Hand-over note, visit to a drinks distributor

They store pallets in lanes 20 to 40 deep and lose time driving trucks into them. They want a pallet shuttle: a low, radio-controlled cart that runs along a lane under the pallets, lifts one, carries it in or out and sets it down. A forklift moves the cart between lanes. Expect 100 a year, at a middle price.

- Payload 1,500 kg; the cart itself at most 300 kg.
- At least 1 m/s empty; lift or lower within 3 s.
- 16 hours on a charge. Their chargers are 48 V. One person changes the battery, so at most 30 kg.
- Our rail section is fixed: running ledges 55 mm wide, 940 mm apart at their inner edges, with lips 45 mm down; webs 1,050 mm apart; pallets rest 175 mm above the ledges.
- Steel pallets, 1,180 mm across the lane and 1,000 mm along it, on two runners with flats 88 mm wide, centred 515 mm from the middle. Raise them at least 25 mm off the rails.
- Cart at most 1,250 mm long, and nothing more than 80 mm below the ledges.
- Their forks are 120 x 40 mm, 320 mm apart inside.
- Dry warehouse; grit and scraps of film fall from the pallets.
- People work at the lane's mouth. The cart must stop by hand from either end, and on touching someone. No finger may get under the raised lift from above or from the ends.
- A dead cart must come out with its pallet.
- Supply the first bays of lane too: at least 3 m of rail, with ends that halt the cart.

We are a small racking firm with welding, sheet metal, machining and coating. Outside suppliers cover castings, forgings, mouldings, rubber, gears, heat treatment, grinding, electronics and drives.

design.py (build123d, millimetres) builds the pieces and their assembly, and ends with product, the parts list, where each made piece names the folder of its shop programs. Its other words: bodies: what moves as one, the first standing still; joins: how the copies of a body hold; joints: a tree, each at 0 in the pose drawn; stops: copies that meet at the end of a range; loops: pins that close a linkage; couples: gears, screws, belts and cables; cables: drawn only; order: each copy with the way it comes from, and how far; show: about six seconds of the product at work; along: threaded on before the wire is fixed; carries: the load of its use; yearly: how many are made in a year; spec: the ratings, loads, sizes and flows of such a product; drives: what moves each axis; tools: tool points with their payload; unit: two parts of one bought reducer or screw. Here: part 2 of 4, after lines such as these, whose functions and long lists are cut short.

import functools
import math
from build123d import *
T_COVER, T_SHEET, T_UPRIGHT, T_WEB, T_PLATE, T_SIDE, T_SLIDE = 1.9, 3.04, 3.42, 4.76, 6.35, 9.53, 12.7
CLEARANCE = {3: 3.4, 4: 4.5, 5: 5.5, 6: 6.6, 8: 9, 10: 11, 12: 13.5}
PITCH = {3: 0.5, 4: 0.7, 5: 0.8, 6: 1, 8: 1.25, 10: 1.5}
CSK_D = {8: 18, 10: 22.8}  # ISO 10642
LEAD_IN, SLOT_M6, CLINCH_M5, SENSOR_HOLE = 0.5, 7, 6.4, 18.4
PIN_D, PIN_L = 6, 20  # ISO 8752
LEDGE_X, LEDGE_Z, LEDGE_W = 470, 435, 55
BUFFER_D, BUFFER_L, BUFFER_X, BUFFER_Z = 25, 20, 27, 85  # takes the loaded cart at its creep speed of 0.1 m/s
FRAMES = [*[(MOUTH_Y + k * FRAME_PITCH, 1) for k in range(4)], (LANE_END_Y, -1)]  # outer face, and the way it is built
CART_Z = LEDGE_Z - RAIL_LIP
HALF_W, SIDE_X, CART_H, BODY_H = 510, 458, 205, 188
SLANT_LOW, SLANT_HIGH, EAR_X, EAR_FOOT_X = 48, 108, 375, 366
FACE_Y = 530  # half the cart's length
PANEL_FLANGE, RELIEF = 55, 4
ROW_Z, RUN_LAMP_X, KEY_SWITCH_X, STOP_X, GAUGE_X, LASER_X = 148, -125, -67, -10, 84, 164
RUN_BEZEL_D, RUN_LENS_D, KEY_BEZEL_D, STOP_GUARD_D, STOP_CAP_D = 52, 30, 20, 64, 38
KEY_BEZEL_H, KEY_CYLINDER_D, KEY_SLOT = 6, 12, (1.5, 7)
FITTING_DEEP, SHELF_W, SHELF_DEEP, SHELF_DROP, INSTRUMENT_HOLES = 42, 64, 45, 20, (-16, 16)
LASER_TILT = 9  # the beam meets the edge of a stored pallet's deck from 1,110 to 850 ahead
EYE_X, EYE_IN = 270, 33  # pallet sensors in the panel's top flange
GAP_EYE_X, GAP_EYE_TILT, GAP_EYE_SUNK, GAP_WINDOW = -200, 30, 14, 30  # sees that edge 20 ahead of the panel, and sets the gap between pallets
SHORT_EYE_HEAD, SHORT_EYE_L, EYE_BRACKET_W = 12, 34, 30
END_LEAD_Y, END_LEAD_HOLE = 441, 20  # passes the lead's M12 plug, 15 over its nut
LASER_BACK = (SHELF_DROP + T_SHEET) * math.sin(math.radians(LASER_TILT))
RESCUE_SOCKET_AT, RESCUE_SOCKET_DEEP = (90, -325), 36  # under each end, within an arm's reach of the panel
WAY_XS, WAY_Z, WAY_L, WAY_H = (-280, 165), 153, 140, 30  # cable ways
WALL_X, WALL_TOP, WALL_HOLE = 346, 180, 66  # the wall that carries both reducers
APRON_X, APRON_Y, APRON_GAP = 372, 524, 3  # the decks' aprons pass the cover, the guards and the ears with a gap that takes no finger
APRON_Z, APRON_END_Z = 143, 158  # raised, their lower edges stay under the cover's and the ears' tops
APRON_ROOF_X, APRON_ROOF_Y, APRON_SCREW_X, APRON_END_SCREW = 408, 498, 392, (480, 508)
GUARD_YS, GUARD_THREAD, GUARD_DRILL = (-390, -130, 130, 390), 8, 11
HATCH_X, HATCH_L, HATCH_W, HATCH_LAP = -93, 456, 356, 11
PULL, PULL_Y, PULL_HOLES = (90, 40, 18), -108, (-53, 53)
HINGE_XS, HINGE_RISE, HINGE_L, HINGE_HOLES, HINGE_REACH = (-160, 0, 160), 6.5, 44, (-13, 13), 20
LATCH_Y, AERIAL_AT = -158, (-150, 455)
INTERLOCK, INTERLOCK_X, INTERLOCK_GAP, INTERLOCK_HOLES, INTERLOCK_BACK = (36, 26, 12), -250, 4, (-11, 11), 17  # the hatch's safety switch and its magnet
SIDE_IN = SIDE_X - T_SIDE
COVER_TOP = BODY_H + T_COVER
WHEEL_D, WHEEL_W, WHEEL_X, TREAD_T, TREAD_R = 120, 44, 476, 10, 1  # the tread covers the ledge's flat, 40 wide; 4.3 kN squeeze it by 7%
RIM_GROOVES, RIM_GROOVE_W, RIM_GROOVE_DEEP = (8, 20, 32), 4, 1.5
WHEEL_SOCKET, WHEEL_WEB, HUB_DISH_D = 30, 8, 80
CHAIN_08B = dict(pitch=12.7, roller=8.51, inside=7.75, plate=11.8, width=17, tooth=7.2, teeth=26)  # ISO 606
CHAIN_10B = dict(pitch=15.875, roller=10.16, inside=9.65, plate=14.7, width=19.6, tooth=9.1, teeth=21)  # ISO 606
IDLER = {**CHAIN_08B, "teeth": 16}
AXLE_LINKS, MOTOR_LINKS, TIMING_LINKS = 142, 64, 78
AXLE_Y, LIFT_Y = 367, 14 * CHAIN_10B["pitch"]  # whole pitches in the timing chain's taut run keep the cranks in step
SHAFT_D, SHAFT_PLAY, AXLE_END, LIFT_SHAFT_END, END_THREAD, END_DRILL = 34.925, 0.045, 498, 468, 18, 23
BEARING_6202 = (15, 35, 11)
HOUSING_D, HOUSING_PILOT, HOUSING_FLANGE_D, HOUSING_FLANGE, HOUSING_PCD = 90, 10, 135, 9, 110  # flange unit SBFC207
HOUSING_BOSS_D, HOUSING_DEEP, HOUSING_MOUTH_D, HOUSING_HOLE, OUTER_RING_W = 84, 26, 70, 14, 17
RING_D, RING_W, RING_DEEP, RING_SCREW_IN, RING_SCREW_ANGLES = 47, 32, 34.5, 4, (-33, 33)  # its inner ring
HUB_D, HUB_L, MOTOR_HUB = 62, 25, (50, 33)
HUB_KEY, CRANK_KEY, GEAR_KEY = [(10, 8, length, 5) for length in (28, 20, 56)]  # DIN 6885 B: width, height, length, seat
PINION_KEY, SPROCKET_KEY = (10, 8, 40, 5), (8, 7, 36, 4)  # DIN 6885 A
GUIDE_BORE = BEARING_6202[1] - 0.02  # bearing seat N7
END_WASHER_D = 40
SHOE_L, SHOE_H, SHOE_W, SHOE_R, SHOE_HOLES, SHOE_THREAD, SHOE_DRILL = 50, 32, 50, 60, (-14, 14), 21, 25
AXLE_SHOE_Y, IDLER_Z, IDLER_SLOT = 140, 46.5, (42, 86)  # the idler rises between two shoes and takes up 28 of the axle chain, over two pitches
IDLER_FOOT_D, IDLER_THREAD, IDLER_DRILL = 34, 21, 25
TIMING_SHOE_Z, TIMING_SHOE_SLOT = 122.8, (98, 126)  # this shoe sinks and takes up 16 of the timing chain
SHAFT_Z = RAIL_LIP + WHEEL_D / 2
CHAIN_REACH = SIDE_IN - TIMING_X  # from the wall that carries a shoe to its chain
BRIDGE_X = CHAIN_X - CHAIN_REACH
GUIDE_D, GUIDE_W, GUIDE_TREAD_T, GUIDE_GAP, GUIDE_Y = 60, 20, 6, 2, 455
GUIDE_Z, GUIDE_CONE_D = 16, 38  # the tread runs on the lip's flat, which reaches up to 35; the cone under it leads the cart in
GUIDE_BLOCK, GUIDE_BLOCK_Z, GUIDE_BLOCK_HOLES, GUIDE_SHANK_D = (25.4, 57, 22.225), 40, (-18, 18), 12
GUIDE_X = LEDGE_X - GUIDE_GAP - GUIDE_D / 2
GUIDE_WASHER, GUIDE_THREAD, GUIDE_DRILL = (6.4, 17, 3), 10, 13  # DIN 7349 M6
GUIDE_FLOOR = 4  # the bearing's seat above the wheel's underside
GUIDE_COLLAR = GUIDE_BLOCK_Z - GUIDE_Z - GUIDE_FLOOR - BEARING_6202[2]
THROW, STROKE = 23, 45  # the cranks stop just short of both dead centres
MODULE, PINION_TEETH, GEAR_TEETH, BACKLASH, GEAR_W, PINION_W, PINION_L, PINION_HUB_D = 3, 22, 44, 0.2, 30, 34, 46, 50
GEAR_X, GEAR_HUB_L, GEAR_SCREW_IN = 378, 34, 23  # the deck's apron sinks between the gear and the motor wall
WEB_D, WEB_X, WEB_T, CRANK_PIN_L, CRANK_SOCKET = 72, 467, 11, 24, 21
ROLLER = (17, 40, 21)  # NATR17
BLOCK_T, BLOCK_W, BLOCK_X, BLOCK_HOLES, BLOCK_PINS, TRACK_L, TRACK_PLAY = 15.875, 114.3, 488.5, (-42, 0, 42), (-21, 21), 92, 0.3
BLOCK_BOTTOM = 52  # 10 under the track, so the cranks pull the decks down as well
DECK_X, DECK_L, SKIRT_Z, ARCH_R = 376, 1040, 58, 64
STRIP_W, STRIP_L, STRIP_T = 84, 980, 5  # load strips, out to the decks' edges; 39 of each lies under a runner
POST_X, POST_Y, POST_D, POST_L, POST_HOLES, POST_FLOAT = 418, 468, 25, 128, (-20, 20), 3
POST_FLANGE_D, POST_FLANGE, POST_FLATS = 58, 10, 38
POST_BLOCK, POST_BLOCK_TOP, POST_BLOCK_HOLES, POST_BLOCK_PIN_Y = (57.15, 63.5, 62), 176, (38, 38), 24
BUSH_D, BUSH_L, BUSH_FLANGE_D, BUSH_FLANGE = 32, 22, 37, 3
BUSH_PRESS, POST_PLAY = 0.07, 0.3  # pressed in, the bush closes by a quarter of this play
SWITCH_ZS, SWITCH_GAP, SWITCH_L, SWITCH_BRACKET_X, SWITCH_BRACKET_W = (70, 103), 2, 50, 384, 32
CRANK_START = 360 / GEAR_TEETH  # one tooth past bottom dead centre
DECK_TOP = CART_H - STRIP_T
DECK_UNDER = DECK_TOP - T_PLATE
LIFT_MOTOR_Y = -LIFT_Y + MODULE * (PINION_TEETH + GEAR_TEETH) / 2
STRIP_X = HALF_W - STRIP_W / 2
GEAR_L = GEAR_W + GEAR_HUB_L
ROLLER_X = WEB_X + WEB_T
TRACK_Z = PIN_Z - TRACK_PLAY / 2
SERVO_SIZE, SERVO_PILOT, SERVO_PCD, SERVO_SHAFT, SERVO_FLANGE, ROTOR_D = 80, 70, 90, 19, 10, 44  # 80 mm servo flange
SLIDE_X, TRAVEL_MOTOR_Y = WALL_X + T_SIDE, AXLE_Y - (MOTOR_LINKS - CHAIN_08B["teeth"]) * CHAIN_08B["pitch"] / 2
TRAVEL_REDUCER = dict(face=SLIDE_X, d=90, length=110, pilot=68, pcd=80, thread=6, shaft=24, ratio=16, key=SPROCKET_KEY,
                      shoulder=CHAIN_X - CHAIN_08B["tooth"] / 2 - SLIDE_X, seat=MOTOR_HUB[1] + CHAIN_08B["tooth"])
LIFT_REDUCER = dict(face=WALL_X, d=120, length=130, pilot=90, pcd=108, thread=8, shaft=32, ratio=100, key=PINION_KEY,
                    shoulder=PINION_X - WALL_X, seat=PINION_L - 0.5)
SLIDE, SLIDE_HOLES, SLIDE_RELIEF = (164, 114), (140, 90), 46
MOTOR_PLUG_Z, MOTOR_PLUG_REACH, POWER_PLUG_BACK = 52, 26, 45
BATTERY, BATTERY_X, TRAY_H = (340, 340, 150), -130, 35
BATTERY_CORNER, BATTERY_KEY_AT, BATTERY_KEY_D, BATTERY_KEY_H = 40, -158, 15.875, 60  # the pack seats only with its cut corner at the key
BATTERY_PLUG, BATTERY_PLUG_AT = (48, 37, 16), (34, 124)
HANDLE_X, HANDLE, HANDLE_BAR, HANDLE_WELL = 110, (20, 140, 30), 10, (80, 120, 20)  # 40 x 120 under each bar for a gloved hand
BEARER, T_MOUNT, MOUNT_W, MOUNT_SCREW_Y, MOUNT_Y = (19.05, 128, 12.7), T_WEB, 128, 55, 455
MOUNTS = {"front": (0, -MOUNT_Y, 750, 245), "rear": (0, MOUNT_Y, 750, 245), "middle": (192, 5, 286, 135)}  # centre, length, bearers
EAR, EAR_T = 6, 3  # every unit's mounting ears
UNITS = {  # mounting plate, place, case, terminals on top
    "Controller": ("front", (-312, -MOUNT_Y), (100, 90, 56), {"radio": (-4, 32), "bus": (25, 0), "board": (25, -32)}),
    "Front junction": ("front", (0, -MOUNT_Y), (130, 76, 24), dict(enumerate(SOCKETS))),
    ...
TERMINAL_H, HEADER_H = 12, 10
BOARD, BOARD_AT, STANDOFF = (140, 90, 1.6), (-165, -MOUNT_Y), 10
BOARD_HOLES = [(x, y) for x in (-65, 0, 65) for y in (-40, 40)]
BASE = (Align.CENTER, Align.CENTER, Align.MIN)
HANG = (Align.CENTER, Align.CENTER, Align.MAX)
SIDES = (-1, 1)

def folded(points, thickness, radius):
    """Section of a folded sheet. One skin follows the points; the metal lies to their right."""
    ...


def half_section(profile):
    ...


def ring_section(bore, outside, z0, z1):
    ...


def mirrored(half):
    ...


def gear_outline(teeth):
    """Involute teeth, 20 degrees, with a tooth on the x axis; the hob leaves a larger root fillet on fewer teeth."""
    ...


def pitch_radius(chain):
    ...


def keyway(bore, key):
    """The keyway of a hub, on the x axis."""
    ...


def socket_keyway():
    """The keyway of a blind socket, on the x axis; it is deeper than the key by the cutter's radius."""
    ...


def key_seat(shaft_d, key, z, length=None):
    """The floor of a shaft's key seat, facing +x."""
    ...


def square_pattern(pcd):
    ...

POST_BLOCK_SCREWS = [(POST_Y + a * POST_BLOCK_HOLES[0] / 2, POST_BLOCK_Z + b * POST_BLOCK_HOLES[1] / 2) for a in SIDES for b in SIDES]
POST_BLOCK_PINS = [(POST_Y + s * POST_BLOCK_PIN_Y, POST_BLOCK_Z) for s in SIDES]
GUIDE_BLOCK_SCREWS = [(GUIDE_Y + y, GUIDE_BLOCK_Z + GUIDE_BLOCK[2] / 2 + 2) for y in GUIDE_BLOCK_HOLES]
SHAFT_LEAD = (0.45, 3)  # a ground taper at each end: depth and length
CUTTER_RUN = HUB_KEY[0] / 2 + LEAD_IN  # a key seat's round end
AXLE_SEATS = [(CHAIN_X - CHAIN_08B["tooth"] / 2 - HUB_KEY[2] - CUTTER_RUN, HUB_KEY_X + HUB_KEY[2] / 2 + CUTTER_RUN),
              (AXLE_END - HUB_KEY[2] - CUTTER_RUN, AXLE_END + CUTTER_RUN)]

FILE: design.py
LIFT_SHAFT_SEATS = [(GEAR_X - GEAR_HUB_L - GEAR_KEY[2] - CUTTER_RUN, AXLE_SEATS[0][1]), (LIFT_SHAFT_END - CRANK_KEY[2] - CUTTER_RUN, LIFT_SHAFT_END + CUTTER_RUN)]


def shaft_wall(end):
    d = SHAFT_D - SHAFT_PLAY
    return [(d - 2 * SHAFT_LEAD[0], end), (d, end - SHAFT_LEAD[1]), (d, SHAFT_LEAD[1] - end), (d - 2 * SHAFT_LEAD[0], -end)]


def cross_shaft(end, seats):
    """One ground bar from side to side. It slides through its bearings and hubs, so the chassis' width needn't be exact."""
    with BuildPart() as shaft:
        revolve(half_section([(0, end), *shaft_wall(end), (0, -end)]), Axis.Z)
        for s in SIDES:
            for start, stop in seats:
                extrude(key_seat(SHAFT_D, HUB_KEY, s * (start + stop) / 2, stop - start), amount=HUB_KEY[1], mode=Mode.SUBTRACT)
        with Locations((0, 0, end), Location((0, 0, -end), (180, 0, 0))):
            Hole(10 / 2, END_THREAD)
            Hole((10 - PITCH[10]) / 2, END_DRILL)
    return shaft.part


def make_axle():
    return cross_shaft(AXLE_END, AXLE_SEATS)


def make_lift_shaft():
    return cross_shaft(LIFT_SHAFT_END, LIFT_SHAFT_SEATS)


def socket_profile(floor, depth):
    """A boss with a blind bore for a shaft's end, and the hole of the screw that draws the two together."""
    return [(HUB_D, floor - depth, 1), (SHAFT_D, floor - depth, 1), (SHAFT_D, floor), (CLEARANCE[10], floor)]


WHEEL_HUB_D, WHEEL_FLOOR = WHEEL_D - 2 * TREAD_T, AXLE_END - WHEEL_X
WHEEL_HUB_PROFILE = [(HUB_DISH_D, WHEEL_W, 1), (WHEEL_HUB_D, WHEEL_W), (WHEEL_HUB_D, 0), (HUB_D, 0), *socket_profile(WHEEL_FLOOR, WHEEL_SOCKET),
                     (CLEARANCE[10], WHEEL_FLOOR + WHEEL_WEB), (HUB_DISH_D, WHEEL_FLOOR + WHEEL_WEB, 2)]


def rim_groove(z):
    return ring_section(WHEEL_HUB_D - 2 * RIM_GROOVE_DEEP, WHEEL_HUB_D, z, z + RIM_GROOVE_W)


def make_wheel_hub():
    """Its rim is unplated, grooved against the tread's side load and knurled against its torque."""
    with BuildPart() as hub:
        revolve(half_section(WHEEL_HUB_PROFILE), Axis.Z)
        for z in RIM_GROOVES:
            revolve(rim_groove(z), Axis.Z, mode=Mode.SUBTRACT)
        extrude(Pos(0, 0, WHEEL_FLOOR) * socket_keyway(), amount=-WHEEL_SOCKET, mode=Mode.SUBTRACT)
    return hub.part


def tread(outside, thickness, width, grooves=()):
    """Hot-cast NDI polyurethane, 95 Shore A, which bears a squeeze of 10% at this speed."""
    with BuildPart() as tyre:
        revolve(ring_section(outside - 2 * thickness, outside, 0, width), Axis.Z)
        fillet(tyre.edges().filter_by(GeomType.CIRCLE).group_by(SortBy.RADIUS)[-1], TREAD_R)
        for z in grooves:
            revolve(rim_groove(z), Axis.Z)
    return tyre.part


def make_wheel_tread():
    return tread(WHEEL_D, TREAD_T, WHEEL_W, RIM_GROOVES)


def make_end_washer():
    with BuildPart() as washer:
        Cylinder(END_WASHER_D / 2, T_PLATE, align=BASE)
        Hole(CLEARANCE[10] / 2)
    return washer.part


GUIDE_HUB_D = GUIDE_D - 2 * GUIDE_TREAD_T
GUIDE_HUB_PROFILE = [(GUIDE_BORE, GUIDE_W, LEAD_IN), (GUIDE_HUB_D, GUIDE_W), (GUIDE_HUB_D, 0), (GUIDE_D - 2 * TREAD_R, 0), (GUIDE_D - 2 * TREAD_R, -1),
                     (GUIDE_CONE_D, -GUIDE_Z), (30, -GUIDE_Z, LEAD_IN), (30, GUIDE_FLOOR), (GUIDE_BORE, GUIDE_FLOOR)]
GUIDE_HUB_GROOVE = (37, GUIDE_FLOOR + BEARING_6202[2] + 0.1, 1.6)  # DIN 472 35


def make_guide_hub():
    with BuildPart() as hub:
        revolve(half_section(GUIDE_HUB_PROFILE), Axis.Z)
        with Locations((0, 0, GUIDE_HUB_GROOVE[1])):
            Cylinder(GUIDE_HUB_GROOVE[0] / 2, GUIDE_HUB_GROOVE[2], align=BASE, mode=Mode.SUBTRACT)
    return hub.part


def make_guide_tread():
    return tread(GUIDE_D, GUIDE_TREAD_T, GUIDE_W)


GUIDE_PIN_END, GUIDE_PIN_TOP = -GUIDE_COLLAR - BEARING_6202[2] - 3.5, GUIDE_BLOCK[2] - 1
GUIDE_PIN_PROFILE = [(0, GUIDE_PIN_TOP), (GUIDE_SHANK_D - 0.04, GUIDE_PIN_TOP, 0.8), (GUIDE_SHANK_D - 0.04, 0), (19, 0, 0.3), (19, -GUIDE_COLLAR, 0.3),
                     (BEARING_6202[0] - 0.01, -GUIDE_COLLAR), (BEARING_6202[0] - 0.01, GUIDE_PIN_END, LEAD_IN), (0, GUIDE_PIN_END)]
GUIDE_PIN_GROOVE = (14.3, -GUIDE_COLLAR - BEARING_6202[2] - 1.35, 1.3)  # DIN 471 15


def make_guide_pin():
    with BuildPart() as pin:
        revolve(half_section(GUIDE_PIN_PROFILE), Axis.Z)
        revolve(ring_section(GUIDE_PIN_GROOVE[0], 20, GUIDE_PIN_GROOVE[1], sum(GUIDE_PIN_GROOVE[1:])), Axis.Z, mode=Mode.SUBTRACT)
        with Locations((0, 0, GUIDE_PIN_TOP)):  # a screw draws its collar up against the block
            Hole(6 / 2, GUIDE_THREAD)
            Hole(5 / 2, GUIDE_DRILL)
    return pin.part


SIDE_THREAD, SIDE_DRILL, PIN_DRILL = 14, 18, 15  # M8 holes and pin holes in the blocks


def make_guide_block():
    """The pin stands on the z axis; the +x face seats on the side plate."""
    face = SIDE_IN - GUIDE_X
    with BuildPart() as block:
        with Locations((face, 0, 0)):
            Box(*GUIDE_BLOCK, align=(Align.MAX, Align.CENTER, Align.MIN))
        Hole(GUIDE_SHANK_D / 2)
        with Locations(*[Location((face, y - GUIDE_Y, z - GUIDE_BLOCK_Z), (0, 90, 0)) for y, z in GUIDE_BLOCK_SCREWS]):
            Hole(8 / 2, SIDE_THREAD)
            Hole(6.8 / 2, SIDE_DRILL)
    return block.part


AXLE_SHOE_Z = SHAFT_Z - pitch_radius(CHAIN_08B) + CHAIN_08B["plate"] / 2 + SHOE_H / 2


def shoe_outline():
    with BuildSketch() as outline:
        Rectangle(SHOE_L, SHOE_H)
        with Locations((0, SHOE_R - SHOE_H / 2)):
            Circle(SHOE_R, mode=Mode.INTERSECT)
        fillet(outline.vertices().filter_by(lambda v: abs(v.X) > 1), 3)
    return outline.sketch


def make_chain_shoe():
    """A chain runs under its crown."""
    with BuildPart() as shoe:
        extrude(shoe_outline(), amount=-SHOE_W)
        with Locations(*[(y, 0) for y in SHOE_HOLES]):
            Hole(6 / 2, SHOE_THREAD)
            Hole(5 / 2, SHOE_DRILL)
    return shoe.part


IDLER_SEAT = CHAIN_REACH - BEARING_6202[2] / 2
IDLER_STUD_L = IDLER_SEAT + BEARING_6202[2] + 3.5
IDLER_STUD_PROFILE = [(0, IDLER_STUD_L), (BEARING_6202[0] - 0.01, IDLER_STUD_L, LEAD_IN), (BEARING_6202[0] - 0.01, IDLER_SEAT), (19, IDLER_SEAT, 0.3),
                      (19, IDLER_SEAT - 3), (IDLER_FOOT_D, IDLER_SEAT - 3, 1), (IDLER_FOOT_D, 0, LEAD_IN), (0, 0)]
IDLER_GROOVE = (GUIDE_PIN_GROOVE[0], IDLER_SEAT + BEARING_6202[2] + 0.05, GUIDE_PIN_GROOVE[2])  # DIN 471 15


def make_idler_stud():
    with BuildPart() as stud:
        revolve(half_section(IDLER_STUD_PROFILE), Axis.Z)
        revolve(ring_section(IDLER_GROOVE[0], 20, IDLER_GROOVE[1], sum(IDLER_GROOVE[1:])), Axis.Z, mode=Mode.SUBTRACT)
        with Locations(Rot(180, 0, 0)):
            Hole(10 / 2, IDLER_THREAD)
            Hole((10 - PITCH[10]) / 2, IDLER_DRILL)
    return stud.part


# ================================================================ lift
WEB_Z0, WEB_Z1 = WEB_X - LIFT_SHAFT_END, ROLLER_X - LIFT_SHAFT_END
CRANK_PROFILE = [(CLEARANCE[10], WEB_Z1), (WEB_D, WEB_Z1), (WEB_D, WEB_Z0, LEAD_IN), (HUB_D, WEB_Z0), *socket_profile(0, CRANK_SOCKET)]
CRANK_PIN_PROFILE = [(0, WEB_Z1 + CRANK_PIN_L), (ROLLER[0] - 0.02, WEB_Z1 + CRANK_PIN_L, LEAD_IN), (ROLLER[0] - 0.02, WEB_Z1), (0, WEB_Z1)]
CRANK_GROOVE = (16.2, WEB_Z1 + ROLLER[2] + 0.05, 1.3)  # DIN 471 17


def make_crank():
    """The socket's floor lies on z = 0, the crank pin toward -x."""
    pin_axis = Axis((-THROW, 0, 0), (0, 0, 1))
    with BuildPart() as crank:
        revolve(half_section(CRANK_PROFILE), Axis.Z)
        revolve(Pos(-THROW, 0, 0) * half_section(CRANK_PIN_PROFILE), pin_axis)
        revolve(Pos(-THROW, 0, 0) * ring_section(CRANK_GROOVE[0], 20, CRANK_GROOVE[1], sum(CRANK_GROOVE[1:])), pin_axis, mode=Mode.SUBTRACT)
        extrude(socket_keyway(), amount=-CRANK_SOCKET, mode=Mode.SUBTRACT)
        with Locations((0, 0, WEB_Z1)):
            CounterSinkHole(CLEARANCE[10] / 2, CSK_D[10] / 2, WEB_Z1, counter_sink_angle=90)
    return crank.part


GEAR_TIP_D, PINION_TIP_D = MODULE * (GEAR_TEETH + 2), MODULE * (PINION_TEETH + 2)
GEAR_PROFILE = [(SHAFT_D, GEAR_L, 1), (HUB_D, GEAR_L, 1), (HUB_D, GEAR_W, 1), (GEAR_TIP_D, GEAR_W), (GEAR_TIP_D, 0), (SHAFT_D, 0, 1)]
PINION_PROFILE = [(LIFT_REDUCER["shaft"], PINION_L, LEAD_IN), (PINION_HUB_D, PINION_L, LEAD_IN), (PINION_HUB_D, PINION_W, 1), (PINION_TIP_D, PINION_W), (PINION_TIP_D, 0), (LIFT_REDUCER["shaft"], 0, LEAD_IN)]


def spur_gear(profile, teeth, width):
    with BuildPart() as gear:
        revolve(half_section(profile), Axis.Z)
        with Locations((0, 0, width)):
            Cylinder(MODULE * (teeth + 4) / 2, width, align=HANG, mode=Mode.SUBTRACT)
        extrude(gear_outline(teeth), amount=width, dir=(0, 0, 1))
        bore = profile[0][0]
        revolve(half_section([(0, width), (bore, width), (bore, profile[-1][2]), (bore + 2 * profile[-1][2], 0), (0, 0)]), Axis.Z, mode=Mode.SUBTRACT)
    return gear.part


def make_lift_gear():
    with BuildPart() as gear:
        add(spur_gear(GEAR_PROFILE, GEAR_TEETH, GEAR_W))
        extrude(keyway(SHAFT_D, GEAR_KEY), amount=GEAR_L, mode=Mode.SUBTRACT)
        with Locations(Location((HUB_D / 2, 0, GEAR_L - GEAR_SCREW_IN), (0, 90, 0))):
            Hole(8 / 2, HUB_D / 2)
    return gear.part


def make_lift_pinion():
    with BuildPart() as pinion:
        add(spur_gear(PINION_PROFILE, PINION_TEETH, PINION_W))
        extrude(keyway(LIFT_REDUCER["shaft"], PINION_KEY), amount=PINION_L, mode=Mode.SUBTRACT)
    return pinion.part


BLOCK_H, TRACK_DROP, TRACK_W = DECK_UNDER - BLOCK_BOTTOM, DECK_UNDER - TRACK_Z, ROLLER[1] + TRACK_PLAY


def make_lift_block():
    """Hangs from y = 0; the crank's roller runs in its level track."""
    with BuildPart() as block:
        with BuildSketch():
            Rectangle(BLOCK_W, BLOCK_H, align=(Align.CENTER, Align.MAX))
            with Locations((0, -TRACK_DROP)):
                SlotOverall(TRACK_L, TRACK_W, mode=Mode.SUBTRACT)
        extrude(amount=BLOCK_T / 2, both=True)
        with Locations(*[Location((x, 0, 0), (-90, 0, 0)) for x in BLOCK_HOLES]):
            Hole(8 / 2, SIDE_THREAD)
            Hole(6.8 / 2, SIDE_DRILL)
        with Locations(*[Location((x, 0, 0), (-90, 0, 0)) for x in BLOCK_PINS]):
            Hole(PIN_D / 2, PIN_DRILL)
    return block.part


DECK_PINS = [(BLOCK_X, s * LIFT_Y + y) for s in SIDES for y in BLOCK_PINS]
BLOCK_SCREWS = [(BLOCK_X, s * LIFT_Y + y) for s in SIDES for y in BLOCK_HOLES]
POST_SCREWS = [(POST_X, s * POST_Y + y) for s in SIDES for y in POST_HOLES]
APRON_SCREWS = [*((APRON_SCREW_X, y) for y in GUARD_YS), *((APRON_END_SCREW[0], s * APRON_END_SCREW[1]) for s in SIDES)]


def make_lift_deck():
    """Its top lies on z = 0 and its outer edge on x = 0. The posts find their own places in its slots before they are screwed tight."""
    with BuildPart() as deck:
        with BuildSketch():
            RectangleRounded(HALF_W - DECK_X, DECK_L, 3, align=(Align.MAX, Align.CENTER))
            with Locations(*[(x - HALF_W, y) for x, y in POST_SCREWS]):
                SlotCenterToCenter(POST_FLOAT, CLEARANCE[8], rotation=90, mode=Mode.SUBTRACT)
        extrude(amount=-T_PLATE)
        with Locations(*[(x - HALF_W, y) for x, y in BLOCK_SCREWS]):
            CounterSinkHole(CLEARANCE[8] / 2, CSK_D[8] / 2, T_PLATE, counter_sink_angle=90)
        with Locations(*[(x - HALF_W, y) for x, y in DECK_PINS]):
            Hole(PIN_D / 2)
        with Locations(*[(x - HALF_W, y) for x, y in APRON_SCREWS]):
            Hole(4 / 2)
    return deck.part


def make_deck_apron():
    """Shuts the room under the raised deck, along its inner edge and at both ends. It lies on the deck, lower than the grip strip."""
    inner, drop, end_drop, corner = APRON_X - HALF_W, APRON_Z - DECK_TOP, APRON_END_Z - DECK_TOP, T_COVER + RELIEF
    ends = mirrored([(-APRON_Y, end_drop), (-APRON_Y, T_COVER)])
    with BuildPart() as apron:
        extrude(Plane.XZ * folded([(inner, drop), (inner, T_COVER), (0, T_COVER)], T_COVER, T_COVER), amount=APRON_Y - corner, both=True)
        extrude(Plane.YZ * folded(ends, T_COVER, T_COVER), amount=-inner - corner, dir=(-1, 0, 0))
        with BuildSketch():
            RectangleRounded(2 * (HALF_W - APRON_ROOF_X), 2 * APRON_ROOF_Y, 5)
        extrude(amount=T_COVER, mode=Mode.SUBTRACT)
        with Locations(*[(x - HALF_W, y, T_COVER) for x, y in APRON_SCREWS]):
            Hole(CLEARANCE[4] / 2, T_COVER)
    return apron.part


def make_deck_skirt():
    """The deck's web, right under the pallet's runner; its arches clear the wheels."""
    with BuildPart() as skirt:
        with BuildSketch():
            with Locations((0, SKIRT_Z)):
                Rectangle(DECK_L - 6, DECK_UNDER - SKIRT_Z, align=(Align.CENTER, Align.MIN))
            with Locations(*[(s * AXLE_Y, SKIRT_Z) for s in SIDES]):
                SlotCenterToCenter(2 * (SHAFT_Z - SKIRT_Z), 2 * ARCH_R, rotation=90, mode=Mode.SUBTRACT)
            with Locations(*[(s * DECK_L / 2, SLANT_HIGH) for s in SIDES]):
                Rectangle(DECK_L - 2 * AXLE_Y, SLANT_HIGH, align=(Align.CENTER, Align.MAX), mode=Mode.SUBTRACT)
        extrude(amount=-T_WEB)
    return skirt.part


def make_grip_strip():
    with BuildPart() as strip:
        with BuildSketch():
            RectangleRounded(STRIP_W, STRIP_L, 6)
            with Locations(*[(x - STRIP_X, y) for x, y in BLOCK_SCREWS + POST_SCREWS]):
                Circle(CSK_D[8] / 2, mode=Mode.SUBTRACT)
        extrude(amount=STRIP_T)
    return strip.part


POST_PROFILE = [(0, 0), (POST_FLANGE_D, 0, LEAD_IN), (POST_FLANGE_D, -POST_FLANGE, LEAD_IN), (POST_D + 4, -POST_FLANGE, 0.8), (POST_D + 4, -POST_FLANGE - 2),
                (POST_D - POST_PLAY, -POST_FLANGE - 2), (POST_D - POST_PLAY, -POST_L, 1.5), (0, -POST_L)]


def make_lift_post():
    with BuildPart() as post:
        revolve(half_section(POST_PROFILE), Axis.Z)
        Box(POST_FLATS, 2 * POST_FLANGE_D, POST_L, align=HANG, mode=Mode.INTERSECT)
        with Locations(*[(0, y) for y in POST_HOLES]):
            Hole(8 / 2, POST_FLANGE)
    return post.part


BUSH_PROFILE = [(POST_D, BUSH_FLANGE, 1), (BUSH_FLANGE_D, BUSH_FLANGE, 0.3), (BUSH_FLANGE_D, 0), (BUSH_D + BUSH_PRESS, 0), (BUSH_D + BUSH_PRESS, -BUSH_L, 1), (POST_D, -BUSH_L, 1)]


def make_post_bush():
    with BuildPart() as bush:
        revolve(half_section(BUSH_PROFILE), Axis.Z)
    return bush.part


def make_post_block():
    """A bush goes into each end of its bore, and the room between them is greased with the deck up; the +x face seats on the side plate."""
    face = SIDE_IN - POST_X
    seated = lambda places: [Location((face, y - POST_Y, z - POST_BLOCK_TOP), (0, 90, 0)) for y, z in places]
    with BuildPart() as block:
        with Locations((face, 0, 0)):
            Box(*POST_BLOCK, align=(Align.MAX, Align.CENTER, Align.MAX))
        with Locations((0, 0, 0), Location((0, 0, -POST_BLOCK[2]), (180, 0, 0))):
            CounterSinkHole(BUSH_D / 2, BUSH_D / 2 + LEAD_IN, POST_BLOCK[2] / 2, counter_sink_angle=90)
        with Locations(*seated(POST_BLOCK_SCREWS)):
            Hole(8 / 2, SIDE_THREAD)
            Hole(6.8 / 2, SIDE_DRILL)
        with Locations(*seated(POST_BLOCK_PINS)):
            Hole(PIN_D / 2, PIN_DRILL)
        with Locations(Location((face - POST_BLOCK[0], 0, -POST_BLOCK[2] / 2), (0, -90, 0))):
            Hole(6 / 2, POST_BLOCK[0] - face)
    return block.part


# ================================================================ mounting plates and stop board
def unit_screws(name):
    (x, y), length = UNITS[name][1], UNITS[name][2][0]
    return [(x + s * (length / 2 + EAR), y) for s in SIDES]


def mount_screws(mount):
    x, y, _, bearers = MOUNTS[mount]
    return [(x + a * bearers, y + b * MOUNT_SCREW_Y) for a in SIDES for b in SIDES]


BOARD_SCREWS = [(BOARD_AT[0] + x, BOARD_AT[1] + y) for x, y in BOARD_HOLES]


def mounting_plate(mount, standoffs=()):
    x0, y0, length, _ = MOUNTS[mount]
    tapped = [p for name, unit in UNITS.items() if unit[0] == mount for p in unit_screws(name)]
    with BuildPart() as plate:
        with BuildSketch():
            RectangleRounded(length, MOUNT_W, 5)
        extrude(amount=T_MOUNT)
        for places, d in ((mount_screws(mount), CLEARANCE[5]), (tapped, 4), (standoffs, 4.2)):
            for x, y in places:
                with Locations((x - x0, y - y0)):
                    Hole(d / 2)
    return plate.part


def make_front_plate():
    return mounting_plate("front", BOARD_SCREWS)


def make_rear_plate():
    return mounting_plate("rear")


def make_middle_plate():
    return mounting_plate("middle")


def make_stop_board():
    with BuildPart() as board:
        Box(*BOARD, align=BASE)
        with Locations(*BOARD_HOLES):
            Hole(3.2 / 2)
    return board.part


# ================================================================ standard parts
@functools.cache
def screw(standard, d, length):
    """ISO 4762 cap, ISO 7380 button, ISO 10642 countersunk or ISO 4026 set screw."""
    cap, button = {3: 5.5, 4: 7, 5: 8.5, 6: 10, 8: 13}.get(d), {3: 5.7, 4: 7.6, 5: 9.5, 6: 10.5, 8: 14, 10: 17.5}.get(d)
    head, top, key = {4762: lambda: ([(cap, d, d / 10), (cap, 0), (d, 0)], d, 0.8 * d),
                      7380: lambda: ([(0.45 * button, 0.55 * d), (0.8 * button, 0.33 * d), (button, 0.08 * d), (button, 0), (d, 0)], 0.55 * d, 0.62 * d),
                      10642: lambda: ([(2.24 * d, 0), (d, -0.62 * d)], 0, 0.62 * d),
                      4026: lambda: ([(d, 0)], 0, 0.5 * d)}[standard]()
    with BuildPart() as part:
        revolve(half_section([(0, top), *head, (d, -length, 0.5), (0, -length)]), Axis.Z)
        with BuildSketch(Plane.XY.offset(top)):
            RegularPolygon(key / 2, 6, major_radius=False)
        extrude(amount=-0.4 * d, mode=Mode.SUBTRACT)
    return part.part


@functools.cache
def ring(bore, outside, width):
    with BuildPart() as part:
        revolve(ring_section(bore, outside, 0, width), Axis.Z)
    return part.part


@functools.cache
def panel_nut(thread, across, height):
    with BuildPart() as nut:
        with BuildSketch():
            RegularPolygon(across / 2, 6, major_radius=False)
        extrude(amount=height)
        Hole(thread / 2)
    return nut.part


def lock_nut(d, across, hexagon, height):
    with BuildPart() as nut:  # ISO 10511
        with BuildSketch():
            RegularPolygon(across / 2, 6, major_radius=False)
        extrude(amount=hexagon)
        Cylinder(0.47 * across, height, align=BASE)
        chamfer(nut.edges().group_by(Axis.Z)[-1], 0.1 * d)
        Hole(d / 2)
    return nut.part


@functools.cache
def hex_bolt(d, length):
    across, head = {6: (10, 4), 8: (13, 5.3), 10: (16, 6.4), 12: (18, 7.5)}[d]
    with BuildPart() as bolt:  # ISO 4017
        with BuildSketch():
            RegularPolygon(across / 2, 6, major_radius=False)
        extrude(amount=head)
        revolve(half_section([(0, 0), (d, 0), (d, -length, 0.6), (0, -length)]), Axis.Z)
    return bolt.part


def make_grease_nipple():
    with BuildPart() as nipple:  # DIN 71412 A
        revolve(half_section([(0, 10), (6.5, 10, 1.5), (6.5, 6, 1), (4, 6), (4, 0), (6, 0), (6, -5.5, LEAD_IN), (0, -5.5)]), Axis.Z)
        with BuildSketch():
            RegularPolygon(7 / 2, 6, major_radius=False)
        extrude(amount=3)
    return nipple.part


def make_flange_housing():
    """Its flange lies on z = 0 and its pilot above; the outer ring swivels 2 degrees in it."""
    seal, mouth, outer = RING_D + 0.4, HOUSING_MOUTH_D, RING_W - RING_DEEP
    outside = [(HOUSING_D - 0.05, HOUSING_PILOT, 1), (HOUSING_D - 0.05, 0), (HOUSING_FLANGE_D, 0), (HOUSING_FLANGE_D, -HOUSING_FLANGE, 1),
               (HOUSING_BOSS_D, -HOUSING_FLANGE), (HOUSING_BOSS_D, -HOUSING_DEEP, 2)]
    inside = [(mouth, -HOUSING_DEEP), (mouth, outer - OUTER_RING_W), (seal, outer - OUTER_RING_W), (seal, outer), (mouth, outer), (mouth, HOUSING_PILOT)]
    with BuildPart() as housing:
        revolve(half_section([*outside, *inside]), Axis.Z)
        with Locations(*square_pattern(HOUSING_PCD)):
            Hole(HOUSING_HOLE / 2)
    return housing.part


def ring_screws(radius):
    return [Rot(0, 0, angle) * Location((radius, 0, RING_SCREW_IN), (0, 90, 0)) for angle in RING_SCREW_ANGLES]


def make_locking_ring():
    with BuildPart() as inner:
        revolve(half_section([(SHAFT_D, RING_W, 1), (RING_D, RING_W), (RING_D, 0), (SHAFT_D, 0, LEAD_IN)]), Axis.Z)
        with Locations(*ring_screws(RING_D / 2)):
            Hole(6 / 2, RING_D / 2)
    return inner.part


def make_clinch_nut():
    with BuildPart() as nut:
        revolve(half_section([(5, 2), (8.7, 2), (8.7, 0), (CLINCH_M5, 0), (CLINCH_M5, -0.9), (5, -0.9)]), Axis.Z)
    return nut.part


def bearing_rings(bore, outside, width):
    """Inner ring, and outer ring with its balls and seals."""
    land, rim = bore + 0.32 * (outside - bore), outside - 0.25 * (outside - bore)
    with BuildPart() as outer:
        revolve(half_section([(land + 0.3, width - 0.4), (rim, width - 0.4), (rim, width), (outside, width, 0.6),
                              (outside, 0, 0.6), (rim, 0), (rim, 0.4), (land + 0.3, 0.4)]), Axis.Z)
    with BuildPart() as inner:
        revolve(half_section([(bore, width, 0.6), (land, width), (land, 0), (bore, 0, 0.6)]), Axis.Z)
    return inner.part, outer.part


def circlip(bore, outside, thickness):
    with BuildPart() as clip:
        revolve(ring_section(bore, outside, 0, thickness), Axis.Z, revolution_arc=330)
    return clip.part


def make_spring_pin():
    with BuildPart() as pin:  # ISO 8752
        revolve(half_section([(PIN_D - 2.4, 0), (PIN_D, 0, LEAD_IN), (PIN_D, -PIN_L, LEAD_IN), (PIN_D - 2.4, -PIN_L)]), Axis.Z, revolution_arc=350)
    return pin.part


def parallel_key(shaft_d, key):
    with BuildPart() as part:
        extrude(key_seat(shaft_d, key, 0), amount=key[1])
    return part.part


def square_key(key):
    with BuildPart() as part:
        with Locations((SHAFT_D / 2 - key[3], 0, 0)):
            Box(key[1], key[0], key[2], align=(Align.MIN, Align.CENTER, Align.CENTER))
    return part.part


def sprocket_outline(chain, clocked):
    """A gap lies at that angle from the x axis."""
    radius, seat = pitch_radius(chain), chain["roller"] / 2 + 0.08
    with BuildSketch() as outline:
        Circle(radius + 0.35 * chain["roller"])
        with PolarLocations(radius, chain["teeth"], clocked):
            Circle(seat, mode=Mode.SUBTRACT)
            Polygon((-seat * 0.4, -seat * 0.9), (seat, -seat * 1.5), (seat, seat * 1.5), (-seat * 0.4, seat * 0.9), align=None, mode=Mode.SUBTRACT)
    return outline.sketch


def set_screw_z(chain, hub_l=HUB_L):
    return (chain["tooth"] + hub_l) / 2


def sprocket(chain, bore=SHAFT_D, key=HUB_KEY, hub=(HUB_D, HUB_L), clocked=0):
    """The teeth are centred on z = 0; the keyway and the set screw over it lie on the x axis."""
    with BuildPart() as wheel:
        extrude(sprocket_outline(chain, clocked), amount=chain["tooth"] / 2, both=True)
        with Locations((0, 0, set_screw_z(chain, hub[1]))):
            Cylinder(hub[0] / 2, hub[1])
            with Locations(Location((hub[0] / 2, 0, 0), (0, 90, 0))):
                Hole(8 / 2, hub[0] / 2)
        Hole(bore / 2)
        extrude(keyway(bore, key), amount=2 * hub[1], both=True, mode=Mode.SUBTRACT)
    return wheel.part


def make_idler_sprocket():
    """Its toothed ring, on the outer ring of its bearing."""
    with BuildPart() as wheel:
        extrude(Pos(0, 0, BEARING_6202[2] / 2) * sprocket_outline(IDLER, 0), amount=IDLER["tooth"] / 2, both=True)
        Hole(BEARING_6202[1] / 2)
        add(bearing_rings(*BEARING_6202)[1])
    return wheel.part

def chain_pins(chain, links, *wheels):
    """The pins of a chain that runs anticlockwise round wheels, each a centre and a radius; a negative radius lies outside the loop."""
    runs, legs = [], []
    for (a, a_radius), (b, b_radius) in zip(wheels, wheels[1:] + wheels[:1]):
        out = (b - a).normalized().rotate(Axis.Z, -math.degrees(math.acos((a_radius - b_radius) / (b - a).length)))
        runs.append((a + out * a_radius, b + out * b_radius, 2 * abs(b_radius)))
    for (start, end, d), (following, _, _) in zip(runs, runs[1:] + runs[:1]):
        wrap = Edge.make_tangent_arc(end, end - start, following)
        legs += [(Edge.make_line(start, end), (end - start).length / chain["pitch"]), (wrap, wrap.length / (d * math.asin(chain["pitch"] / d)))]
    pins, passed = [], 0
    for edge, pitches in legs:
        pins += [edge @ ((k - passed) / pitches) for k in range(len(pins), min(math.ceil(passed + pitches), links))]
        passed += pitches
    return pins


def chain_wheel(chain, y, z=SHAFT_Z, side=1):
    return Vector(z - SHAFT_Z, y), side * pitch_radius(chain)


def chain_crown(chain, y, z, side=1):
    return Vector(z - SHOE_H / 2 + SHOE_R - SHAFT_Z, y), side * (SHOE_R + chain["plate"] / 2)


def roller_chain(chain, pins):
    eye, waist = chain["plate"] / 2, 0.38 * chain["plate"]
    with BuildSketch() as plates:
        for side, mode in ((1, Mode.ADD), (-1, Mode.SUBTRACT)):
            edge = []
            for a, b, c in zip(pins[-1:] + pins, pins, pins[1:] + pins[:1]):
                out = (c - a).normalized().rotate(Axis.Z, -90) * side
                edge.append((b + out * eye, (b + c) / 2 + (c - b).normalized().rotate(Axis.Z, -90) * side * waist))
            with BuildLine():
                for (_, start), (top, end) in zip(edge[-1:] + edge, edge):
                    ThreePointArc(start, top, end)
            make_face(mode=mode)
    with BuildPart() as loop:
        for side in SIDES:
            extrude(Pos(0, 0, side * chain["inside"] / 2) * plates.sketch, amount=(chain["width"] - chain["inside"]) / 2 - 1, dir=(0, 0, side))
        with Locations(*pins):
            Cylinder(chain["roller"] / 2, chain["inside"])
    return loop.part


def make_roller_sleeve():
    bore, _, width = ROLLER
    with BuildPart() as sleeve:  # inner ring with its two side washers
        revolve(half_section([(bore, width), (31, width), (31, width - 2), (24, width - 2), (24, 2), (31, 2), (31, 0), (bore, 0)]), Axis.Z)
    return sleeve.part


def make_roller_tyre():
    _, outside, width = ROLLER
    with BuildPart() as tyre:
        revolve(half_section([(31.4, width - 0.5), (outside, width - 0.5, 0.5), (outside, 0.5, 0.5), (31.4, 0.5), (31.4, 2.1), (24.1, 2.1), (24.1, width - 2.1), (31.4, width - 2.1)]), Axis.Z)
    return tyre.part


def make_grommet():
    with BuildPart() as grommet:
        for grow, z, height in ((3, -2, 2), (0, 0, T_WEB), (3, T_WEB, 2)):
            with BuildSketch(Plane.XY.offset(z)):
                SlotOverall(WAY_L + grow, WAY_H + grow)
                SlotOverall(WAY_L - 6, WAY_H - 6, mode=Mode.SUBTRACT)
            extrude(amount=height)
    return grommet.part


def make_lead_grommet():
    lip = END_LEAD_HOLE + 3
    with BuildPart() as grommet:
        revolve(half_section([(5, T_SIDE + 2), (lip, T_SIDE + 2), (lip, T_SIDE), (END_LEAD_HOLE, T_SIDE), (END_LEAD_HOLE, 0), (lip, 0), (lip, -2), (5, -2)]), Axis.Z)
    return grommet.part


# ================================================================ bought drives; each lies along z, behind its mounting face
def reducer_case(unit):
    length, d = unit["length"], unit["d"]
    with BuildPart() as case:
        revolve(half_section([(0, 4), (unit["pilot"] - 0.04, 4, LEAD_IN), (unit["pilot"] - 0.04, 0), (d, 0, 1), (d, 30 - length), (0, 30 - length)]), Axis.Z)
        with BuildSketch(Plane.XY.offset(-length)):
            RectangleRounded(SERVO_SIZE + 2, SERVO_SIZE + 2, 6)
        extrude(amount=30)
        revolve(half_section([(0, 4), (unit["shaft"] + 8.1, 4), (unit["shaft"] + 8.1, -26), (d - 22, -26), (d - 22, 38 - length), (34.1, 38 - length),
                              (34.1, 3.5 - length), (SERVO_PILOT, 3.5 - length), (SERVO_PILOT, -length), (0, -length)]), Axis.Z, mode=Mode.SUBTRACT)
        with Locations(*square_pattern(unit["pcd"])):
            Hole(unit["thread"] / 2, 20)
        with Locations(*[Location((x, y, -length), (180, 0, 0)) for x, y in square_pattern(SERVO_PCD)]):
            Hole(5 / 2, 14)
    return case.part


def reducer_output(unit):
    """The planet carriers and the keyed output shaft."""
    shaft, end, back = unit["shaft"], unit["shoulder"] + unit["seat"], 38.5 - unit["length"]
    with BuildPart() as output:
        revolve(half_section([(0, end), (shaft - 0.02, end, LEAD_IN), (shaft - 0.02, unit["shoulder"]), (shaft + 8, unit["shoulder"]), (shaft + 8, -26.1),
                              (unit["d"] - 23, -26.1), (unit["d"] - 23, back), (15, back), (15, back + 26), (0, back + 26)]), Axis.Z)
        extrude(key_seat(shaft, unit["key"], key_z(unit)), amount=unit["key"][1], mode=Mode.SUBTRACT)
        if unit is LIFT_REDUCER:
            with Locations((0, 0, end)):
                Hole(10 / 2, END_DRILL)
    return output.part


def key_z(unit):
    return unit["shoulder"] + unit["seat"] / 2


def make_reducer_sun():
    with BuildPart() as sun:  # clamping hub and sun pinion
        revolve(half_section([(0, 63), (14, 63), (14, 37.9), (34, 37.9), (34, 6), (SERVO_SHAFT, 6), (SERVO_SHAFT, 36), (0, 36)]), Axis.Z)
    return sun.part


def servo_outline():
    with BuildSketch() as outline:
        Rectangle(SERVO_SIZE, SERVO_SIZE)
        Rectangle(SERVO_SIZE - 1, SERVO_SIZE - 1, rotation=45, mode=Mode.INTERSECT)
    return outline.sketch


def servo_socket(z, way, d):
    """An angled socket on top of the motor, which is +x, with its plug pointing along y."""
    with BuildPart() as socket:
        with Locations((SERVO_SIZE / 2 - 1, 0, z)):
            Box(MOTOR_PLUG_Z - SERVO_SIZE / 2 + d / 2 + 2, d + 2, d + 2, align=(Align.MIN, Align.CENTER, Align.CENTER))
        with Locations(Location((MOTOR_PLUG_Z, 0, z), (90 * way, 0, 0))):
            Cylinder(d / 2, MOTOR_PLUG_REACH, align=BASE)
    return socket.part


def servo_stator(length, way):
    with BuildPart() as stator:
        with BuildSketch():
            RectangleRounded(SERVO_SIZE, SERVO_SIZE, 5)
        extrude(amount=-SERVO_FLANGE)
        extrude(servo_outline(), amount=-length)
        Cylinder(SERVO_PILOT / 2 - 0.02, 3, align=BASE)
        add(servo_socket(-POWER_PLUG_BACK, way, 17))
        revolve(half_section([(0, 3), (20.1, 3), (20.1, -16), (ROTOR_D + 1, -16), (ROTOR_D + 1, 14 - length), (15.1, 14 - length), (15.1, -length), (0, -length)]), Axis.Z, mode=Mode.SUBTRACT)
        with Locations(*square_pattern(SERVO_PCD)):
            Hole(CLEARANCE[5] / 2, SERVO_FLANGE)
    return stator.part


def servo_rotor(length, tail):
    with BuildPart() as rotor:
        revolve(half_section([(0, 35), (SERVO_SHAFT, 35, LEAD_IN), (SERVO_SHAFT, 3), (20, 3), (20, -16.1), (ROTOR_D, -16.1), (ROTOR_D, 14.1 - length),
                              (15, 14.1 - length), (15, -length - tail), (0, -length - tail)]), Axis.Z)
    return rotor.part


def servo_end(length, way, bore_deep):
    """The brake's or the encoder's case."""
    with BuildPart() as case:
        extrude(servo_outline(), amount=-length)
        chamfer(case.edges().group_by(Axis.Z)[0], 1)
        add(servo_socket(-length / 2, way, 13))
        Hole(15.4 / 2, bore_deep)
    return case.part


# ================================================================ bought electrics
def electrical_unit(name):
    """A case on two ears, with a plug or stud at each terminal"""
    _, _, (length, width, height), terminals = UNITS[name]
    with BuildPart() as unit:
        with BuildSketch():
            RectangleRounded(length, width, 4)
        extrude(amount=height)
        chamfer(unit.edges().group_by(Axis.Z)[-1], 1.5)
        with BuildSketch():
            RectangleRounded(length + 4 * EAR, 16, 3)
        extrude(amount=EAR_T)
        with Locations(*[(s * (length / 2 + EAR), 0) for s in SIDES]):
            Hole(CLEARANCE[4] / 2)
        with Locations(*[(x, y, height) for x, y in terminals.values()]):
            if name in ("Fuse", "Control fuse", "Isolator", "Contactor", "Terminal block", "Precharge module") or "junction" in name:
                Cylinder(7, TERMINAL_H, align=BASE)
            else:
                Box(24, 14, TERMINAL_H, align=BASE)
        if "drive" in name or name == "Converter":  # cooling fins
            with Locations(*[(0, s * width / 2, height / 2 + 3) for s in SIDES]):
                with GridLocations(10, 0, int(length / 10) - 2, 1):
                    Box(5, 16, height, mode=Mode.SUBTRACT)
        if name == "Isolator":  # its handle
            with Locations((0, 0, height)):
                Cylinder(19, 8, align=BASE)
                Box(12, 46, 24, align=BASE)
    return unit.part


def make_battery():
    length, _, height = BATTERY
    with BuildPart() as battery:
        with BuildSketch() as outline:
            Rectangle(*BATTERY[:2])
            chamfer(outline.vertices().sort_by_distance((BATTERY_KEY_AT, BATTERY_KEY_AT))[0], BATTERY_CORNER)
            fillet(outline.vertices(), 8)
        extrude(amount=height)
        chamfer(battery.edges().group_by(Axis.Z)[-1], 3)
        with Locations(*[(s * HANDLE_X, 0, height) for s in SIDES]):
            Box(*HANDLE_WELL, align=HANG, mode=Mode.SUBTRACT)
            Box(*HANDLE, align=BASE)
            Box(*HANDLE_WELL[:2], HANDLE[2] - HANDLE_BAR, align=BASE, mode=Mode.SUBTRACT)
        fillet(battery.edges().filter_by(Axis.Y).filter_by_position(Axis.Z, height + HANDLE_BAR, height + HANDLE[2]), 4)
        with Locations((length / 2, *BATTERY_PLUG_AT)):
            Box(28, *BATTERY_PLUG[1:], mode=Mode.SUBTRACT)
    return battery.part


def make_battery_plug():
    with BuildPart() as plug:
        with Locations((-14, 0, 0)):
            Box(*BATTERY_PLUG, align=(Align.MIN, Align.CENTER, Align.CENTER))
    return plug.part


def panel_fitting(head, thread, deep=FITTING_DEEP):
    """A head, given as rows of its profile, in front of z = 0 and a threaded barrel behind it."""
    with BuildPart() as fitting:
        revolve(half_section([*head, (thread, 0), (thread, -16), (thread - 3, -16), (thread - 3, -deep, 1), (0, -deep)]), Axis.Z)
    return fitting.part


def make_run_lamp():
    return panel_fitting([(0, 4), (RUN_LENS_D, 4), (RUN_LENS_D, 8), (RUN_BEZEL_D, 8, 3), (RUN_BEZEL_D, 0)], 22)


def make_key_switch():
    return panel_fitting([(0, 0), (KEY_CYLINDER_D + 0.2, 0), (KEY_CYLINDER_D + 0.2, KEY_BEZEL_H), (KEY_BEZEL_D, KEY_BEZEL_H, 2), (KEY_BEZEL_D, 0)], 16)


def make_key_cylinder():
    with BuildPart() as cylinder:  # the key comes out in both positions, so nothing stands out past the bumpers
        revolve(half_section([(0, KEY_BEZEL_H + 1), (KEY_CYLINDER_D, KEY_BEZEL_H + 1, LEAD_IN), (KEY_CYLINDER_D, 0), (0, 0)]), Axis.Z)
        with Locations((0, 0, 2)):
            Box(*KEY_SLOT, KEY_BEZEL_H, align=BASE, mode=Mode.SUBTRACT)
    return cylinder.part


def make_rescue_socket():
    return panel_fitting([(0, 14), (26, 14, 2), (26, 4), (32, 4, 1), (32, 0)], 22, RESCUE_SOCKET_DEEP)  # its cap stays above the fork ribs' lower edges


def interlock_case():
    """Of the hatch's switch, and of its magnet: it hangs from z = 0, and its face lies on y = 0"""
    with BuildPart() as case:
        with BuildSketch():
            RectangleRounded(*INTERLOCK[:2], 2, align=(Align.CENTER, Align.MAX))
        extrude(amount=-INTERLOCK[2])
        with Locations(*[(x, -INTERLOCK_BACK) for x in INTERLOCK_HOLES]):
            Hole(CLEARANCE[4] / 2)
    return case.part


def make_stop_button():
    guard = STOP_GUARD_D - 10
    return panel_fitting([(0, 6), (26, 6), (26, 3), (guard - 6, 3), (guard, 16), (STOP_GUARD_D, 16, 2), (STOP_GUARD_D, 0)], 22)


def dome(d, height, stem_d=0, stem=0):
    """A lens or a mushroom cap."""
    with BuildPart() as cap:
        with Locations((0, 0, stem)):
            Cylinder(d / 2, height, align=BASE)
        fillet(cap.edges().group_by(Axis.Z)[-1], 0.6 * height)
        if stem:
            Cylinder(stem_d / 2, stem, align=BASE)
    return cap.part


def instrument(window, set_back=0):
    """Stands on the shelf behind z = 0, with its face in the panel's window."""
    with BuildPart() as unit:
        Box(window[0] + 6, 2 * SHELF_DROP, FITTING_DEEP, align=HANG)
        with BuildSketch():
            RectangleRounded(*window, 2.5)
        extrude(amount=set_back + T_SHEET + 1)
        with Locations(*[Location((x, -SHELF_DROP, -FITTING_DEEP / 2), (90, 0, 0)) for x in INSTRUMENT_HOLES]):
            Hole(4 / 2, 9)
    return unit.part


def make_air_switch():
    with BuildPart() as switch:  # its hollow stem opens into the bumper
        revolve(half_section([(3, 8), (10, 8, LEAD_IN), (10, 0), (30, 0, 1), (30, -22, 2), (0, -22), (0, -8), (3, -8)]), Axis.Z)
    return switch.part


def make_pallet_sensor():
    with BuildPart() as sensor:
        revolve(half_section([(0, 3), (14, 3), (14, 4), (26, 4, 1), (26, 0), (18, 0), (18, -36), (12, -36), (12, -48, 1), (0, -48)]), Axis.Z)
    return sensor.part


def make_short_sensor():
    with BuildPart() as sensor:
        revolve(half_section([(0, SHORT_EYE_HEAD - 1), (14, SHORT_EYE_HEAD - 1), (14, SHORT_EYE_HEAD), (22, SHORT_EYE_HEAD, 1), (22, 0), (18, 0),
                              (18, -SHORT_EYE_L, 1), (0, -SHORT_EYE_L)]), Axis.Z)
    return sensor.part


def make_lift_switch():
    with BuildPart() as switch:  # its face lies on z = 0, and its lead leaves the other end
        revolve(half_section([(0, 0), (12, 0, LEAD_IN), (12, -SWITCH_L, LEAD_IN), (0, -SWITCH_L)]), Axis.Z)
    return switch.part


def make_hatch_pull():
    """A dish for four fingers, which hook under its front lip"""
    length, width, depth = PULL
    with BuildPart() as pull:
        with BuildSketch():
            RectangleRounded(length, width, 5)
        extrude(amount=-depth)
        with BuildSketch():
            RectangleRounded(length - 4, width - 4, 3)
        extrude(amount=2 - depth, mode=Mode.SUBTRACT)
        with BuildSketch():
            RectangleRounded(2 * PULL_HOLES[1] + 14, width + 10, 6)
            with Locations((0, 5)):
                RectangleRounded(length - 4, width - 14, 3, mode=Mode.SUBTRACT)
        extrude(amount=2)
        with Locations(*[(x, 0) for x in PULL_HOLES]):
            Hole(CLEARANCE[4] / 2)
    return pull.part


def make_aerial():
    return panel_fitting([(0, 12), (48, 12, 5), (48, 0)], 16, 22)


def hinge_leaf(way, drop):
    """The pin lies on the x axis; the leaf points along way and lies drop below it"""
    with BuildPart() as leaf:
        with Locations((0, way * (HINGE_REACH / 2 + 6), -drop)):
            Box(HINGE_L, HINGE_REACH + 2, 2, align=BASE)
        with Locations(*([(-16, 0), (16, 0)] if way > 0 else [(0, 0)])):
            Cylinder(4.5, 12 if way > 0 else 19.8, rotation=(0, 90, 0))
            with Locations((0, way * 4, -drop)):
                Box(12 if way > 0 else 19.8, 4, drop, align=BASE)
        Cylinder(2.5 if way > 0 else 2.53, HINGE_L, rotation=(0, 90, 0), mode=Mode.ADD if way > 0 else Mode.SUBTRACT)
        with Locations(*[(x, way * HINGE_REACH) for x in HINGE_HOLES]):
            Hole(CLEARANCE[4] / 2)
    return leaf.part


LATCH_DEEP, LATCH_PLAY = 10, 0.6  # the cam passes under the coated cover with this play


def make_latch_body():
    with BuildPart() as body:
        revolve(half_section([(16.2, 4), (28, 4, 1.5), (28, 0), (22, 0), (22, -LATCH_DEEP), (12.1, -LATCH_DEEP), (12.1, 0), (16.2, 0)]), Axis.Z)
    return body.part


def make_latch_spindle():
    with BuildPart() as spindle:
        revolve(half_section([(0, 4), (16, 4), (16, 0), (12, 0), (12, -LATCH_DEEP - 0.1), (0, -LATCH_DEEP - 0.1)]), Axis.Z)
        with Locations((0, 0, -LATCH_DEEP - 0.1)):
            Box(8, 8, 2.8, align=HANG)
        with Locations((0, 0, 4)):
            Box(2, 16, 2.5, align=HANG, mode=Mode.SUBTRACT)
        with Locations(Location((0, 0, -LATCH_DEEP - 2.9), (180, 0, 0))):
            Hole(5 / 2, 9)
    return spindle.part


def make_latch_cam():
    under, tip = -LATCH_DEEP - 0.1, -2 * T_COVER - LATCH_PLAY
    with BuildPart() as cam:
        extrude(Plane.YZ * folded([(-34, tip), (-17, tip), (-17, under), (9, under)], 3, 1), amount=8, both=True)
        Box(8.1, 8.1, 40, mode=Mode.SUBTRACT)
    return cam.part


# ================================================================ places
UP, DOWN, RIGHT, LEFT, FRONT, REAR = (0, 0, 1), (0, 0, -1), (1, 0, 0), (-1, 0, 0), (0, -1, 0), (0, 1, 0)
CORNERS = [(s, e) for e in SIDES for s in SIDES]  # side and end: front left, front right, rear left, rear right
SEATS = [(s, e * y) for y in (AXLE_Y, LIFT_Y) for s, e in CORNERS]  # four wheels, then four cranks
SHAFT_TURN = {-AXLE_Y: -2 * AXLE_Y / CHAIN_08B["pitch"] % 1 * 360 / CHAIN_08B["teeth"], AXLE_Y: 0, -LIFT_Y: -CRANK_START, LIFT_Y: -CRANK_START}  # of each shaft's keys
SPROCKETS = [(-1, -AXLE_Y), (-1, AXLE_Y), (1, AXLE_Y), (-1, -LIFT_Y), (-1, LIFT_Y)]  # three on the axles, two on the lift shafts
CART = Pos(0, 0, CART_Z)
ENDS = [CART, CART * Rot(0, 0, 180)]
LANE_FRAMES = [Pos(0, y, LEDGE_Z) * Rot(0, 0, 90 - 90 * way) for y, way in FRAMES]


def facing(x, y, z, way=UP, x_way=None):
    """A place whose z points along way."""
    return Plane((x, y, z), x_dir=x_way or ((1, 0, 0) if way[0] == 0 else UP), z_dir=way).location


def across(side, x, y, z=SHAFT_Z, way=None):
    """On the cart: z points out to that side, or along way, and x points up."""
    return CART * facing(side * x, y, z, (way or side, 0, 0))


def on_shaft(side, x, y, way=None):
    """As across, and turned with the shaft that lies there."""
    return across(side, x, y, way=way) * Rot(0, 0, (way or side) * SHAFT_TURN[y])


def tilted(angle):
    return 0, -math.sin(math.radians(angle)), math.cos(math.radians(angle))


def upright_on(side, x, y, z):
    """On the cart: z points up and x out to that side."""
    return CART * Pos(side * x, y, z) * Rot(0, 0, 90 - 90 * side)


def on_face(x, z, depth=0, way=FRONT):
    return facing(x, depth - FACE_Y, z, way)


def on_seat(side, y):
    """A plate that lies across the lane, from y to one plate's thickness behind it."""
    return facing(side * LEDGE_X, y + T_PLATE * (side > 0), 0, (0, -side, 0), (side, 0, 0))


def world(x, y, z):
    return [x, y, CART_Z + z]


TRAVEL_FACE, LIFT_FACE = across(1, SLIDE_X, TRAVEL_MOTOR_Y), across(1, WALL_X, LIFT_MOTOR_Y)
TRAVEL_MOTOR, LIFT_MOTOR = TRAVEL_FACE * Pos(0, 0, -TRAVEL_REDUCER["length"]), LIFT_FACE * Pos(0, 0, -LIFT_REDUCER["length"])
LATCH = CART * Pos(HATCH_X, LATCH_Y, COVER_TOP + T_COVER)
GAUGE_PLACE, LASER_PLACE = on_face(GAUGE_X, ROW_Z, T_SHEET), on_face(LASER_X, ROW_Z, T_SHEET + LASER_BACK) * Rot(-LASER_TILT, 0, 0)
GAP_EYE = Pos(GAP_EYE_X, EYE_IN - FACE_Y, BODY_H) * Rot(GAP_EYE_TILT, 0, 0) * Pos(0, 0, -GAP_EYE_SUNK)
SWITCH_X = POST_X - POST_D / 2 - SWITCH_GAP
SLIDE_SCREWS = [(TRAVEL_MOTOR_Y + a * SLIDE_HOLES[0] / 2, SHAFT_Z + b * SLIDE_HOLES[1] / 2) for a in SIDES for b in SIDES]
SHOES = [(CART * facing(-SIDE_IN, 0, TIMING_SHOE_Z, LEFT, FRONT), T_SIDE),  # each shoe's place, and the thickness of its wall
         *[(CART * facing(-BRIDGE_X, e * AXLE_SHOE_Y, AXLE_SHOE_Z, RIGHT, REAR), T_WEB) for e in SIDES]]
AXLE_PINS = chain_pins(CHAIN_08B, AXLE_LINKS, chain_wheel(CHAIN_08B, AXLE_Y), chain_crown(CHAIN_08B, AXLE_SHOE_Y, AXLE_SHOE_Z), chain_wheel(IDLER, 0, IDLER_Z, -1),
                       chain_crown(CHAIN_08B, -AXLE_SHOE_Y, AXLE_SHOE_Z), chain_wheel(CHAIN_08B, -AXLE_Y))
MOTOR_PINS = chain_pins(CHAIN_08B, MOTOR_LINKS, chain_wheel(CHAIN_08B, AXLE_Y), chain_wheel(CHAIN_08B, TRAVEL_MOTOR_Y))
TIMING_PINS = chain_pins(CHAIN_10B, TIMING_LINKS, chain_wheel(CHAIN_10B, LIFT_Y), chain_wheel(CHAIN_10B, -LIFT_Y), chain_crown(CHAIN_10B, 0, TIMING_SHOE_Z, -1))
IDLER_PIN = min((pin - chain_wheel(IDLER, 0, IDLER_Z)[0] for pin in AXLE_PINS), key=lambda pin: pin.length)
IDLER_PLACE = across(-1, BRIDGE_X + IDLER_SEAT, 0, IDLER_Z) * Rot(0, 0, math.degrees(math.atan2(IDLER_PIN.Y, IDLER_PIN.X)))
GUSSET_Z = LEDGE_Z + BUFFER_Z - CART_Z
